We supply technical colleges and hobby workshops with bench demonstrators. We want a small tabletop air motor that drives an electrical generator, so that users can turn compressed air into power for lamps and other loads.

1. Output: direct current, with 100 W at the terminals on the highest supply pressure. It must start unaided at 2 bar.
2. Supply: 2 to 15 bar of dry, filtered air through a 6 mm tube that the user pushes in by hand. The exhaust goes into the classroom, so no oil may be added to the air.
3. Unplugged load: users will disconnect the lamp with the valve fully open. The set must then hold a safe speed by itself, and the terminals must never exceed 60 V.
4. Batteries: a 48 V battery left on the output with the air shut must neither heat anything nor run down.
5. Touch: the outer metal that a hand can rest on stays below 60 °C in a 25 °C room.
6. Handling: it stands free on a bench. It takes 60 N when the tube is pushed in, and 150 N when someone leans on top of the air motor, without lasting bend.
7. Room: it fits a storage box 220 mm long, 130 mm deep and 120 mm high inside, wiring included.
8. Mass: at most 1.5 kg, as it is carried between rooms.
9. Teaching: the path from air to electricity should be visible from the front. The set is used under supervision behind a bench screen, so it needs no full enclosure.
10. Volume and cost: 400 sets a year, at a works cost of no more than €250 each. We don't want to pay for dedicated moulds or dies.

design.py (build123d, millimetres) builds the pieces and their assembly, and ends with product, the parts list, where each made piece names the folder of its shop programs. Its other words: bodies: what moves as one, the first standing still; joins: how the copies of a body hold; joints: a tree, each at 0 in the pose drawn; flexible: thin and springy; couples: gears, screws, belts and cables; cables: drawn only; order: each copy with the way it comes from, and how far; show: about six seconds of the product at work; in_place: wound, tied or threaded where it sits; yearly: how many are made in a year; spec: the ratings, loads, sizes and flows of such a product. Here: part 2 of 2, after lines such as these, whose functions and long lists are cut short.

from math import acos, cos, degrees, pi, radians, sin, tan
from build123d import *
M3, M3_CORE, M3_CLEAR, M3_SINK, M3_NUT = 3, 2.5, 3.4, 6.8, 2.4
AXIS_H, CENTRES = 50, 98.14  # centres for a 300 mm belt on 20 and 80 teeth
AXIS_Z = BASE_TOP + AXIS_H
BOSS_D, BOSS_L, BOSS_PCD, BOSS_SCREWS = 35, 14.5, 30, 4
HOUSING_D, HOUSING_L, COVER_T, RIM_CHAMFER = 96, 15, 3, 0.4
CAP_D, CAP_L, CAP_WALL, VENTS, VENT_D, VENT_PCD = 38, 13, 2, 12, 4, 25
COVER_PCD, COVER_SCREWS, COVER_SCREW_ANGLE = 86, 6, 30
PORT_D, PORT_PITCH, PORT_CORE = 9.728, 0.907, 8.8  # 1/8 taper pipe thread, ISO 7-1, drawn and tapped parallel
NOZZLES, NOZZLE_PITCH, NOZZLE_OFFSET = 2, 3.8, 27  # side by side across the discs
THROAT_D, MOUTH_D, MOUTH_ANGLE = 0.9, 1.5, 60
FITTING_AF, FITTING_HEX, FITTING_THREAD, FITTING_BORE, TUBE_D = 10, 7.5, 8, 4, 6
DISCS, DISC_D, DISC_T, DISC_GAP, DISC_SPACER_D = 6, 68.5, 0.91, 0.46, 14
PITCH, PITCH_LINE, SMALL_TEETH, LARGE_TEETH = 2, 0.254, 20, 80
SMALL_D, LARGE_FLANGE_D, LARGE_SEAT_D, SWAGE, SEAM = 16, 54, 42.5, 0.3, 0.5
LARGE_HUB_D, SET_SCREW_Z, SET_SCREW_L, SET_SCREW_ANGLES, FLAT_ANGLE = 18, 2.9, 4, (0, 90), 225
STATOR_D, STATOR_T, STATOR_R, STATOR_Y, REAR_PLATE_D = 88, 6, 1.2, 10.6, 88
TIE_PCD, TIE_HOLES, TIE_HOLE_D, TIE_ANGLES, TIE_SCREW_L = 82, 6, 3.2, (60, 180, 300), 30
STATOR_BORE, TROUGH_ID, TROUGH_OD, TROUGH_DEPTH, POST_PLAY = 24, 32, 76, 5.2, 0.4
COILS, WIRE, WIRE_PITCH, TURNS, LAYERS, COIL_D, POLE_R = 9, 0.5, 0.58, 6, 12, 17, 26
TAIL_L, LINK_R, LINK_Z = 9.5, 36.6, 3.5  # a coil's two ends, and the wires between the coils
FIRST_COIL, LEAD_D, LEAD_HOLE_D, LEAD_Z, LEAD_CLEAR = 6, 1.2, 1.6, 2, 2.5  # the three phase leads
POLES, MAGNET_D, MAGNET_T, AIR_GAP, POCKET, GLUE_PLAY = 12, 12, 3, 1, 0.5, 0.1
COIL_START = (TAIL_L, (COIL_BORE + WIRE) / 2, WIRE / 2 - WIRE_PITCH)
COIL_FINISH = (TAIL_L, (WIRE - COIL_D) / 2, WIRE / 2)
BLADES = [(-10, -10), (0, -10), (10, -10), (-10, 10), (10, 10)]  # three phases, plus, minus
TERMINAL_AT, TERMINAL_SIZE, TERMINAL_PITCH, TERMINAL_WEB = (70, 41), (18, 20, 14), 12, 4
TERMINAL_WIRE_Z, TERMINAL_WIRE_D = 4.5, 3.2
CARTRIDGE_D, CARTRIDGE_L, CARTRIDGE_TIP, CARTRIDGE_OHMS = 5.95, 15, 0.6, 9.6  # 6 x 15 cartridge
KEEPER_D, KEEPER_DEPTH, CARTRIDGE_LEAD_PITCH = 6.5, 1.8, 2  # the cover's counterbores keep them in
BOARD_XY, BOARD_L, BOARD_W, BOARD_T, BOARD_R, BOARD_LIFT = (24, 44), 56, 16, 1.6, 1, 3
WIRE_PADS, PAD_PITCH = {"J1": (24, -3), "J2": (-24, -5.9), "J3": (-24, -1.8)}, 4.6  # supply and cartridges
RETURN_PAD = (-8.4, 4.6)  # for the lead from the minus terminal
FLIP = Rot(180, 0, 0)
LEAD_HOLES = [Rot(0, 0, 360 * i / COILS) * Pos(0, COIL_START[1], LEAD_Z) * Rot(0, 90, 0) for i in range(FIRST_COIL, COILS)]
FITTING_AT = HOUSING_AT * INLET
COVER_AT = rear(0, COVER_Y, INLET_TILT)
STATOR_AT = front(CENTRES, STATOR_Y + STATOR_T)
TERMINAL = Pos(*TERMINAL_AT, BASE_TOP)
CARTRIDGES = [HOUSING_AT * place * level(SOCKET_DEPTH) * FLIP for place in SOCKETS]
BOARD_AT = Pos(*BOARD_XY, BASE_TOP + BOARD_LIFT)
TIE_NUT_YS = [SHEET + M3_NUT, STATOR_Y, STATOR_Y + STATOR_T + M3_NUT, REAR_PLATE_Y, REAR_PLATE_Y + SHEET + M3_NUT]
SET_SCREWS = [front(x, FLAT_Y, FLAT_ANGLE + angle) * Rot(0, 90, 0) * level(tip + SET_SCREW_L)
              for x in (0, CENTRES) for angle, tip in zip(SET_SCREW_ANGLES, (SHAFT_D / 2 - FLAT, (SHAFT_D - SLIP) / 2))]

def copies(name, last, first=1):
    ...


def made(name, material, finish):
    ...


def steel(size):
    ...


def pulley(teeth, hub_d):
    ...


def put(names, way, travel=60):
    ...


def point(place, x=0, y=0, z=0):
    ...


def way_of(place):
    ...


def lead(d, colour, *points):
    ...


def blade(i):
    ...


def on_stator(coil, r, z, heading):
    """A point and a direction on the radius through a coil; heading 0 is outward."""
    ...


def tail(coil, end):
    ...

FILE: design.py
def phase_lead(i):
    """From the start of a phase's first coil, through the rim, and under the rear plate to the bridge."""
    hole, rim, under = STATOR_AT * LEAD_HOLES[i], STATOR_D / 2, (i + 1) / 2
    return lead(LEAD_D, "yellow plastic", (tail(i, COIL_START), way_of(hole)),
                *[(point(hole, z=r), way_of(hole)) for r in (TROUGH_OD / 2, rim + 1)],
                *[(on_stator(under, rim + LEAD_CLEAR, z, 0)[0], BEHIND) for z in (-6, -39)], (blade(i), AHEAD))

def coil_link(first, last, end):
    """From one coil's finish, round the trough outside the coils, to an end of another; soldered before potting."""
    track, steps = LINK_R + (first % 3 - 1) * WIRE_PITCH, range(4 * first, 4 * last - 1)
    return lead(WIRE, "copper", (tail(first, COIL_FINISH), AHEAD), *[on_stator(i / 4, track, LINK_Z, 90) for i in steps],
                (tail(last, end), BEHIND))


def pad(name, side):
    """The left (-1) or right (1) pad of a pair on the limiter board."""
    x, y = WIRE_PADS[name]
    return point(BOARD_AT, x + side * PAD_PITCH / 2, y, BOARD_T)


def cartridge_lead(place, name, side, *via):
    """One of a cartridge's own leads, out through the cover and down into the board."""
    ends = [point(place, side * CARTRIDGE_LEAD_PITCH / 2, 0, CARTRIDGE_L + out) for out in (0, COVER_T)]
    return lead(LEAD_D, "white plastic", *[(end, BEHIND) for end in ends], *via, (pad(name, side), BELOW))


AHEAD, BEHIND, ABOVE, BELOW = (0, -1, 0), (0, 1, 0), (0, 0, 1), (0, 0, -1)
ALUMINIUM, FRAME_STEEL, RESIN_WHITE = "aluminium 6061-T6", "structural steel S355", "#ece3d2 plastic"
FITTING = "push-in fitting, 6 mm tube, R1/8 with thread sealant, 15 bar"
FLANGED_BEARING = "flanged ball bearing F688-2RS, 8 x 16 x 5"
TURBINE_BEARING = [[f"Turbine bearing {ring}-{i}" for ring in ("outer", "inner")] for i in (1, 2)]
GENERATOR_BEARING = [[f"Generator bearing {ring}-{i}" for ring in ("outer", "inner")] for i in (1, 2)]
MAGNETS = [copies("Magnet", POLES), copies("Magnet", 2 * POLES, POLES + 1)]
TIE_NUTS = [copies("Tie nut", 3 * i + 3, 3 * i + 1) for i in range(len(TIE_NUT_YS))]
STACK_ORDER = [f"Disc spacer-{i // 2 + 1}" if i % 2 else f"Disc-{i // 2 + 1}" for i in range(2 * DISCS - 1)]
PLUS, MINUS = (point(TERMINAL, -2, y, TERMINAL_WIRE_Z) for y in (-TERMINAL_PITCH / 2, TERMINAL_PITCH / 2))

product = {
    "name": "Air turbine generator set",
    "yearly": 400,
    "pieces": {
        **made("Base", FRAME_STEEL, "white paint"),  # the three plates are powder coated
        **made("Upright", FRAME_STEEL, "white paint"),
        **made("Rear plate", FRAME_STEEL, "white paint"),
        **made("Housing rest", "stainless steel 304", "stainless steel"),
        **made("Bearing boss", ALUMINIUM, "polished aluminium"),
        **made("Housing", ALUMINIUM, "polished aluminium"),
        **made("Cover", ALUMINIUM, "polished aluminium"),
        **made("Turbine shaft", "stainless steel 303", "stainless steel"),
        **made("Nozzle", "brass C360", "brass"),
        **made("Disc", ALUMINIUM, "aluminium"),
        **made("Disc spacer", "stainless steel 304", "stainless steel"),
        **made("Clamp collar", "stainless steel 303", "stainless steel"),
        **made("Bearing sleeve", "stainless steel 303", "stainless steel"),
        **made("Shaft spacer", "stainless steel 303", "stainless steel"),
        **made("Generator shaft", "stainless steel 303", "stainless steel"),
        **made("Rotor plate", "mild steel S235", "zinc steel"),
        **made("Rotor hub", ALUMINIUM, "aluminium"),
        **made("Rotor spacer", "stainless steel 303", "stainless steel"),
        **made("Coil", "copper", "copper"),
        **made("Stator", "PA12", RESIN_WHITE),
        **made("Limiter board", "FR4", "green plastic"),

        "Potting": {"bought": "two-part epoxy potting compound, cold curing", "finish": RESIN_WHITE, "material": "resin"},
        "Rest bed": {"bought": "two-part filled epoxy paste, cold curing, for 100 °C", "finish": RESIN_WHITE, "material": "resin"},
        "Small pulley": pulley(SMALL_TEETH, SMALL_D),
        "Large pulley": pulley(LARGE_TEETH, LARGE_HUB_D),
        "Belt": {"bought": "toothed belt 300-2GT-6", "finish": "black rubber", "material": "rubber CR"},
        "Turbine bearing outer": steel("BEARING 688"),  # shielded, for 38,000 rpm
        "Turbine bearing inner": steel("BEARING 688"),
        "Generator bearing outer": {"bought": FLANGED_BEARING, "finish": "steel", "material": "bearing steel 100Cr6"},
        "Generator bearing inner": {"bought": FLANGED_BEARING, "finish": "steel", "material": "bearing steel 100Cr6"},
        "Wave washer": {"bought": "wave spring washer for a 16 mm bearing seat", "material": "spring steel", "flexible": True},
        "O-ring": {"bought": "ORING 70x1.5", "material": "rubber FKM", "finish": "black rubber"},
        "Inlet fitting": {"bought": FITTING, "finish": "brass", "material": "brass C360", "threads": [
            {"male": True, "d": PORT_D, "pitch": PORT_PITCH, "from": [0, 0, 0], "to": [0, 0, -FITTING_THREAD]}]},
        "Release collar": {"bought": FITTING, "finish": "#e4e2dc plastic", "material": "acetal (POM)"},
        "Magnet": {"bought": "MAGNET 12x3"},  # poles alternate round a plate, and unlike poles face each other
        "Rectifier": {"bought": "three-phase bridge rectifier 25 A 400 V", "finish": "black plastic", "grams": 20},
        "Receptacle": {"bought": "fully insulated crimp receptacle for a 6.3 mm tab", "finish": "red plastic", "grams": 1},
        "Terminal block": {"bought": "terminal block, 2 ways, 10 A", "finish": "white plastic", "material": "PA6", "grams": 6},
        "Dump cartridge": {"bought": "cartridge heater 6 x 15, 24 V 60 W", "finish": "stainless steel", "grams": 3},  # set in thermal paste
        "Board spacer": {"bought": "nylon spacer for M3, 6 x 3", "finish": "white plastic", "material": "PA6"},
        "Fuse": {"bought": "fuse 5 x 20, 4 A, rated for at least 125 V DC, in a board holder", "finish": "black plastic", "grams": 3},  # must break a reversed battery's short, about 550 A
        "Heat pad": {"bought": "self-adhesive silicone heat pad 14 x 14 x 3.5, 3 W/m K", "finish": "black rubber", "material": "rubber"},
        "Foot": {"bought": "screw-on rubber foot 16 x 6 with steel washer", "finish": "black rubber", "material": "rubber"},
        # Every screw and plain nut is set in threadlocker.
        "Foot screw": steel("ISO7380 M3x8"),
        "Foot nut": steel("ISO4032 M3"),
        "Boss screw": steel("ISO4762 M3x8"),
        "Housing screw": steel("ISO10642 M3x10"),
        "Cover screw": steel("ISO10642 M3x10"),
        "Shaft nut": steel("ISO7040 M6"),  # tightened to 2 N m
        "Set screw": {"bought": "ISO4026 M3x4"},
        "Tie screw": {**steel("fully threaded socket cap screw M3 x 30"), "material": "stainless steel 304", "threads": [
            {"male": True, "d": M3, "pitch": M3 - M3_CORE, "from": [0, 0, 0], "to": [0, 0, -TIE_SCREW_L]}]},
        "Tie nut": steel("ISO4032 M3"),
        "Rectifier screw": steel("ISO7380 M4x20"),
        "Rectifier washer": steel("ISO7089 M4"),
        "Rectifier nut": steel("ISO10511 M4"),
        "Terminal screw": steel("ISO4762 M3x10"),
        "Terminal nut": steel("ISO10511 M3"),
        "Board screw": steel("ISO4762 M3x10"),
        "Board nut": steel("ISO4032 M3"),
    },
    "bodies": {
        "frame": ["Base-1"],
        "turbine rotor": ["Turbine shaft-1", *STACK_ORDER, "Clamp collar-1", "Shaft nut-1", "Bearing sleeve-1",
                          *copies("Turbine bearing inner", 2), "Shaft spacer-1", "Small pulley-1", *copies("Set screw", 2)],
        "generator rotor": ["Generator shaft-1", *copies("Rotor plate", 2), *copies("Magnet", 2 * POLES), "Rotor hub-1",
                            "Rotor spacer-1", "Shaft spacer-2", "Shaft nut-2", *copies("Generator bearing inner", 2),
                            "Large pulley-1", *copies("Set screw", 4, 3)],
    },
    "joins": [
        ["Upright-1", "Base-1", "weld"],  # TIG: all four tabs from below, and fillets behind between them; beads left out
        ["Release collar-1", "Inlet fitting-1", "press"],  # captive in the fitting as sold
        ["Housing rest-1", "Base-1", "glue"],  # epoxy
        ["Rest bed-1", "Housing rest-1", "glue"],  # wax keeps it off the housing
        ["Heat pad-1", "Base-1", "glue"],  # its own adhesive
        ["Fuse-1", "Limiter board-1", "glue"],  # its holder is soldered
        *[[nozzle, "Housing-1", "press"] for nozzle in copies("Nozzle", NOZZLES)],
        *[[f"Generator bearing outer-{i}", plate, "glue"] for i, plate in ((1, "Upright-1"), (2, "Rear plate-1"))],  # retaining compound
        *[[magnet, f"Rotor plate-{i}", "glue"] for i in (1, 2) for magnet in MAGNETS[i - 1]],  # epoxy
        *[["Potting-1", piece, "glue"] for piece in ("Stator-1", *copies("Coil", COILS))],
        *[[receptacle, "Rectifier-1", "press"] for receptacle in copies("Receptacle", len(BLADES))],  # pushed on to the tabs
    ],
    "joints": [  # the belt's take-up is set once in the slots and clamped by the boss screws; it has no joint here
        {"name": "turbine", "type": "hinge", "on": "frame", "moves": "turbine rotor", "at": [0, 0, AXIS_Z], "axis": AHEAD},
        {"name": "generator", "type": "hinge", "on": "frame", "moves": "generator rotor", "at": [CENTRES, 0, AXIS_Z], "axis": AHEAD},
    ],
    "couples": [{"follows": "generator", "drive": "turbine", "between": ["Large pulley-1", "Small pulley-1"], "belt": "Belt-1",
                 "ratio": SMALL_TEETH / LARGE_TEETH}],

    "cables": [
        *[coil_link(i, i + 3, COIL_START) for i in range(COILS - 3)],  # three coils in series make a phase
        *[coil_link(i, i + 1, COIL_FINISH) for i in range(COILS - 3, COILS - 1)],  # the star point
        *[phase_lead(i) for i in range(3)],
        lead(1.6, "red plastic", (blade(3), BEHIND), ((79, 58, 47), (-1, -0.2, 0.5)), ((62, 48, 57.5), (-1, -0.5, 0)),
             ((50, 42, 51), (-0.5, -0.4, -0.8)), ((50.5, 37, 41), (0.3, -0.1, -1)), ((55, 37, 31), (0.1, 0, -1)),
             ((53, PLUS[1], 17), BELOW), (PLUS, (1, 0, 0))),
        lead(1.6, "black plastic", (blade(4), BEHIND), ((97, 62, 35), (-1, 0, -0.3)), ((62, 53, 25), (-1, -0.3, -0.3)),
             ((53, 44, 20), (-1, -1, -0.8)), (pad("J1", 1), BELOW)),
        # The limiter's plus lead shares a twin ferrule with the rectifier's, so no screw can part them.
        lead(1.6, "red plastic", (PLUS, (-1, 0, 0)), ((59, PLUS[1], 12), (-1, 0, 0)), ((50, 37.5, 18), (-1, 0.5, 0.3)), (pad("J1", -1), BELOW)),
        lead(1.6, "black plastic", (MINUS, (-1, 0, 0)), ((59, MINUS[1], 12), (-1, 0, 0)), ((48, 52, 19), (-1, 0.1, 0)),
             ((26, 52, 19), (-1, -0.1, 0)), (point(BOARD_AT, *RETURN_PAD, BOARD_T), BELOW)),
        cartridge_lead(CARTRIDGES[0], "J3", -1, ((-22, 42, 29), (1, 0, -0.6))),
        cartridge_lead(CARTRIDGES[0], "J3", 1, ((-22, 42, 32), (1, 0, -0.6))),
        cartridge_lead(CARTRIDGES[1], "J2", -1, ((-6, 37, 22), ABOVE), ((-4, 38, 27), (1, 0, 0))),  # slack for the take-up
        cartridge_lead(CARTRIDGES[1], "J2", 1, ((-8, 38.5, 21), ABOVE), ((-3, 38, 30), (1, 0, 0))),
    ],
    "order": [
        {"put": ["Base-1"]},
        put("Upright-1", ABOVE),
        # At the flats one plate gets north poles and the other south; each is then balanced by spots in its back
        *[{"group": f"magnet plate {i}", "steps": [{"put": [f"Rotor plate-{i}"]}, put(MAGNETS[i - 1], way)]}
          for i, way in ((1, BEHIND), (2, AHEAD))],
        {"group": "stator", "steps": [
            {"put": ["Stator-1"]}, put(copies("Coil", COILS), BEHIND), {"put": ["Potting-1"], "in_place": "poured"}]},
        {"group": "back", "steps": [
            {"put": ["Rear plate-1"]}, put("Rectifier screw-1", AHEAD), put("Rectifier-1", BEHIND),
            put("Rectifier washer-1", BEHIND), put("Rectifier nut-1", BEHIND)]},
        put(copies("Tie screw", 3), AHEAD),
        # The rear plate stops on its bearing's flange, and its nuts are run up to it there; 1 mm feelers set the stator.
        *[put(names, BEHIND) for names in (
            TIE_NUTS[0], TIE_NUTS[1], GENERATOR_BEARING[0], "Generator shaft-1", "@magnet plate 1", "Rotor hub-1",
            "@stator", TIE_NUTS[2], "@magnet plate 2", "Rotor spacer-1", GENERATOR_BEARING[1], "Shaft spacer-2",
            "Shaft nut-2", TIE_NUTS[3], "@back", TIE_NUTS[4])],
        {"group": "disc stack", "steps": [  # tightened, then balanced by spots in the collar's rim
            {"put": ["Turbine shaft-1"]}, *[put(name, BEHIND) for name in (*STACK_ORDER, "Clamp collar-1", "Shaft nut-1")]]},
        {"group": "turbine", "steps": [
            {"put": ["Bearing boss-1"]},
            *[put(names, BEHIND) for names in (
                TURBINE_BEARING[0], "Bearing sleeve-1", TURBINE_BEARING[1], "Wave washer-1", "Housing-1",
                copies("Housing screw", BOSS_SCREWS), "@disc stack", "O-ring-1", copies("Dump cartridge", 2), "Cover-1",
                copies("Cover screw", COVER_SCREWS))],
            put(copies("Nozzle", NOZZLES), way_of(FITTING_AT)),
            put(["Inlet fitting-1", "Release collar-1"], way_of(FITTING_AT))]},
        put("@turbine", BEHIND),
        put(copies("Boss screw", BOSS_SCREWS), AHEAD),
        put("Shaft spacer-1", AHEAD),
        {"group": "drive", "steps": [
            {"put": ["Large pulley-1"]}, put("Small pulley-1", AHEAD), {"put": ["Belt-1"], "in_place": "wound"}]},
        put("@drive", AHEAD),
        *[put(f"Set screw-{i + 1}", way_of(place), 15) for i, place in enumerate(SET_SCREWS)],
        put("Housing rest-1", (-1, 0, 0)),  # once the belt is tensioned and the boss screws are tight
        {"put": ["Rest bed-1"], "in_place": "poured"},
        put(copies("Foot", 6), BELOW),
        put(copies("Foot screw", 6), BELOW),
        put(["Foot nut-1", *copies("Foot nut", 6, 3)], ABOVE),
        {"put": ["Foot nut-2"], "path": [[0, 0, 10], [0, 40, 0]]},  # under the cover's cap, from behind
        put("Heat pad-1", ABOVE, 10),
        put(copies("Board spacer", 2), ABOVE, 10),
        {"group": "limiter", "steps": [{"put": ["Limiter board-1"]}, put("Fuse-1", ABOVE)]},
        {"put": ["@limiter"], "path": [[0, 0, 3], [0, 40, 0]]},  # its seven leads are soldered on first
        put(copies("Board screw", 2), ABOVE, 15),
        put(copies("Board nut", 2), BELOW),
        put("Terminal block-1", ABOVE),
        put("Terminal screw-1", ABOVE),
        put("Terminal nut-1", BELOW),
        put(copies("Receptacle", len(BLADES)), BEHIND),
    ],
    "show": [{"move": {"turbine": 2880}, "seconds": 6, "steady": True}],
    "spec": {
        "size": [200, None, 105], "grams": 1250,
        "volts": 50, "watts": 100,  # the most that it gives out, not a supply
        "hot": dict.fromkeys(copies("Dump cartridge", 2), 70),  # off load at 15 bar
        "loads": [{"joint": "generator", "newton_metres": 0.4},
                  {"on": "Housing-1", "newtons": 150, "way": BELOW},  # a hand leans on it: about 130 MPa in the base, through the rest
                  {"on": "Inlet fitting-1", "newtons": 60, "way": way_of(FITTING_AT * FLIP)}],  # the tube is pushed in
        "mates": [["Housing-1", "G1/8"]],
        "flows": [{"of": "air", "bar": 15, "bore": THROAT_D,
                   "in": point(FITTING_AT, z=FITTING_HEX), "out": point(COVER_AT, VENT_PCD / 2, 0, CAP_L - CAP_WALL / 2)}],
    },
}
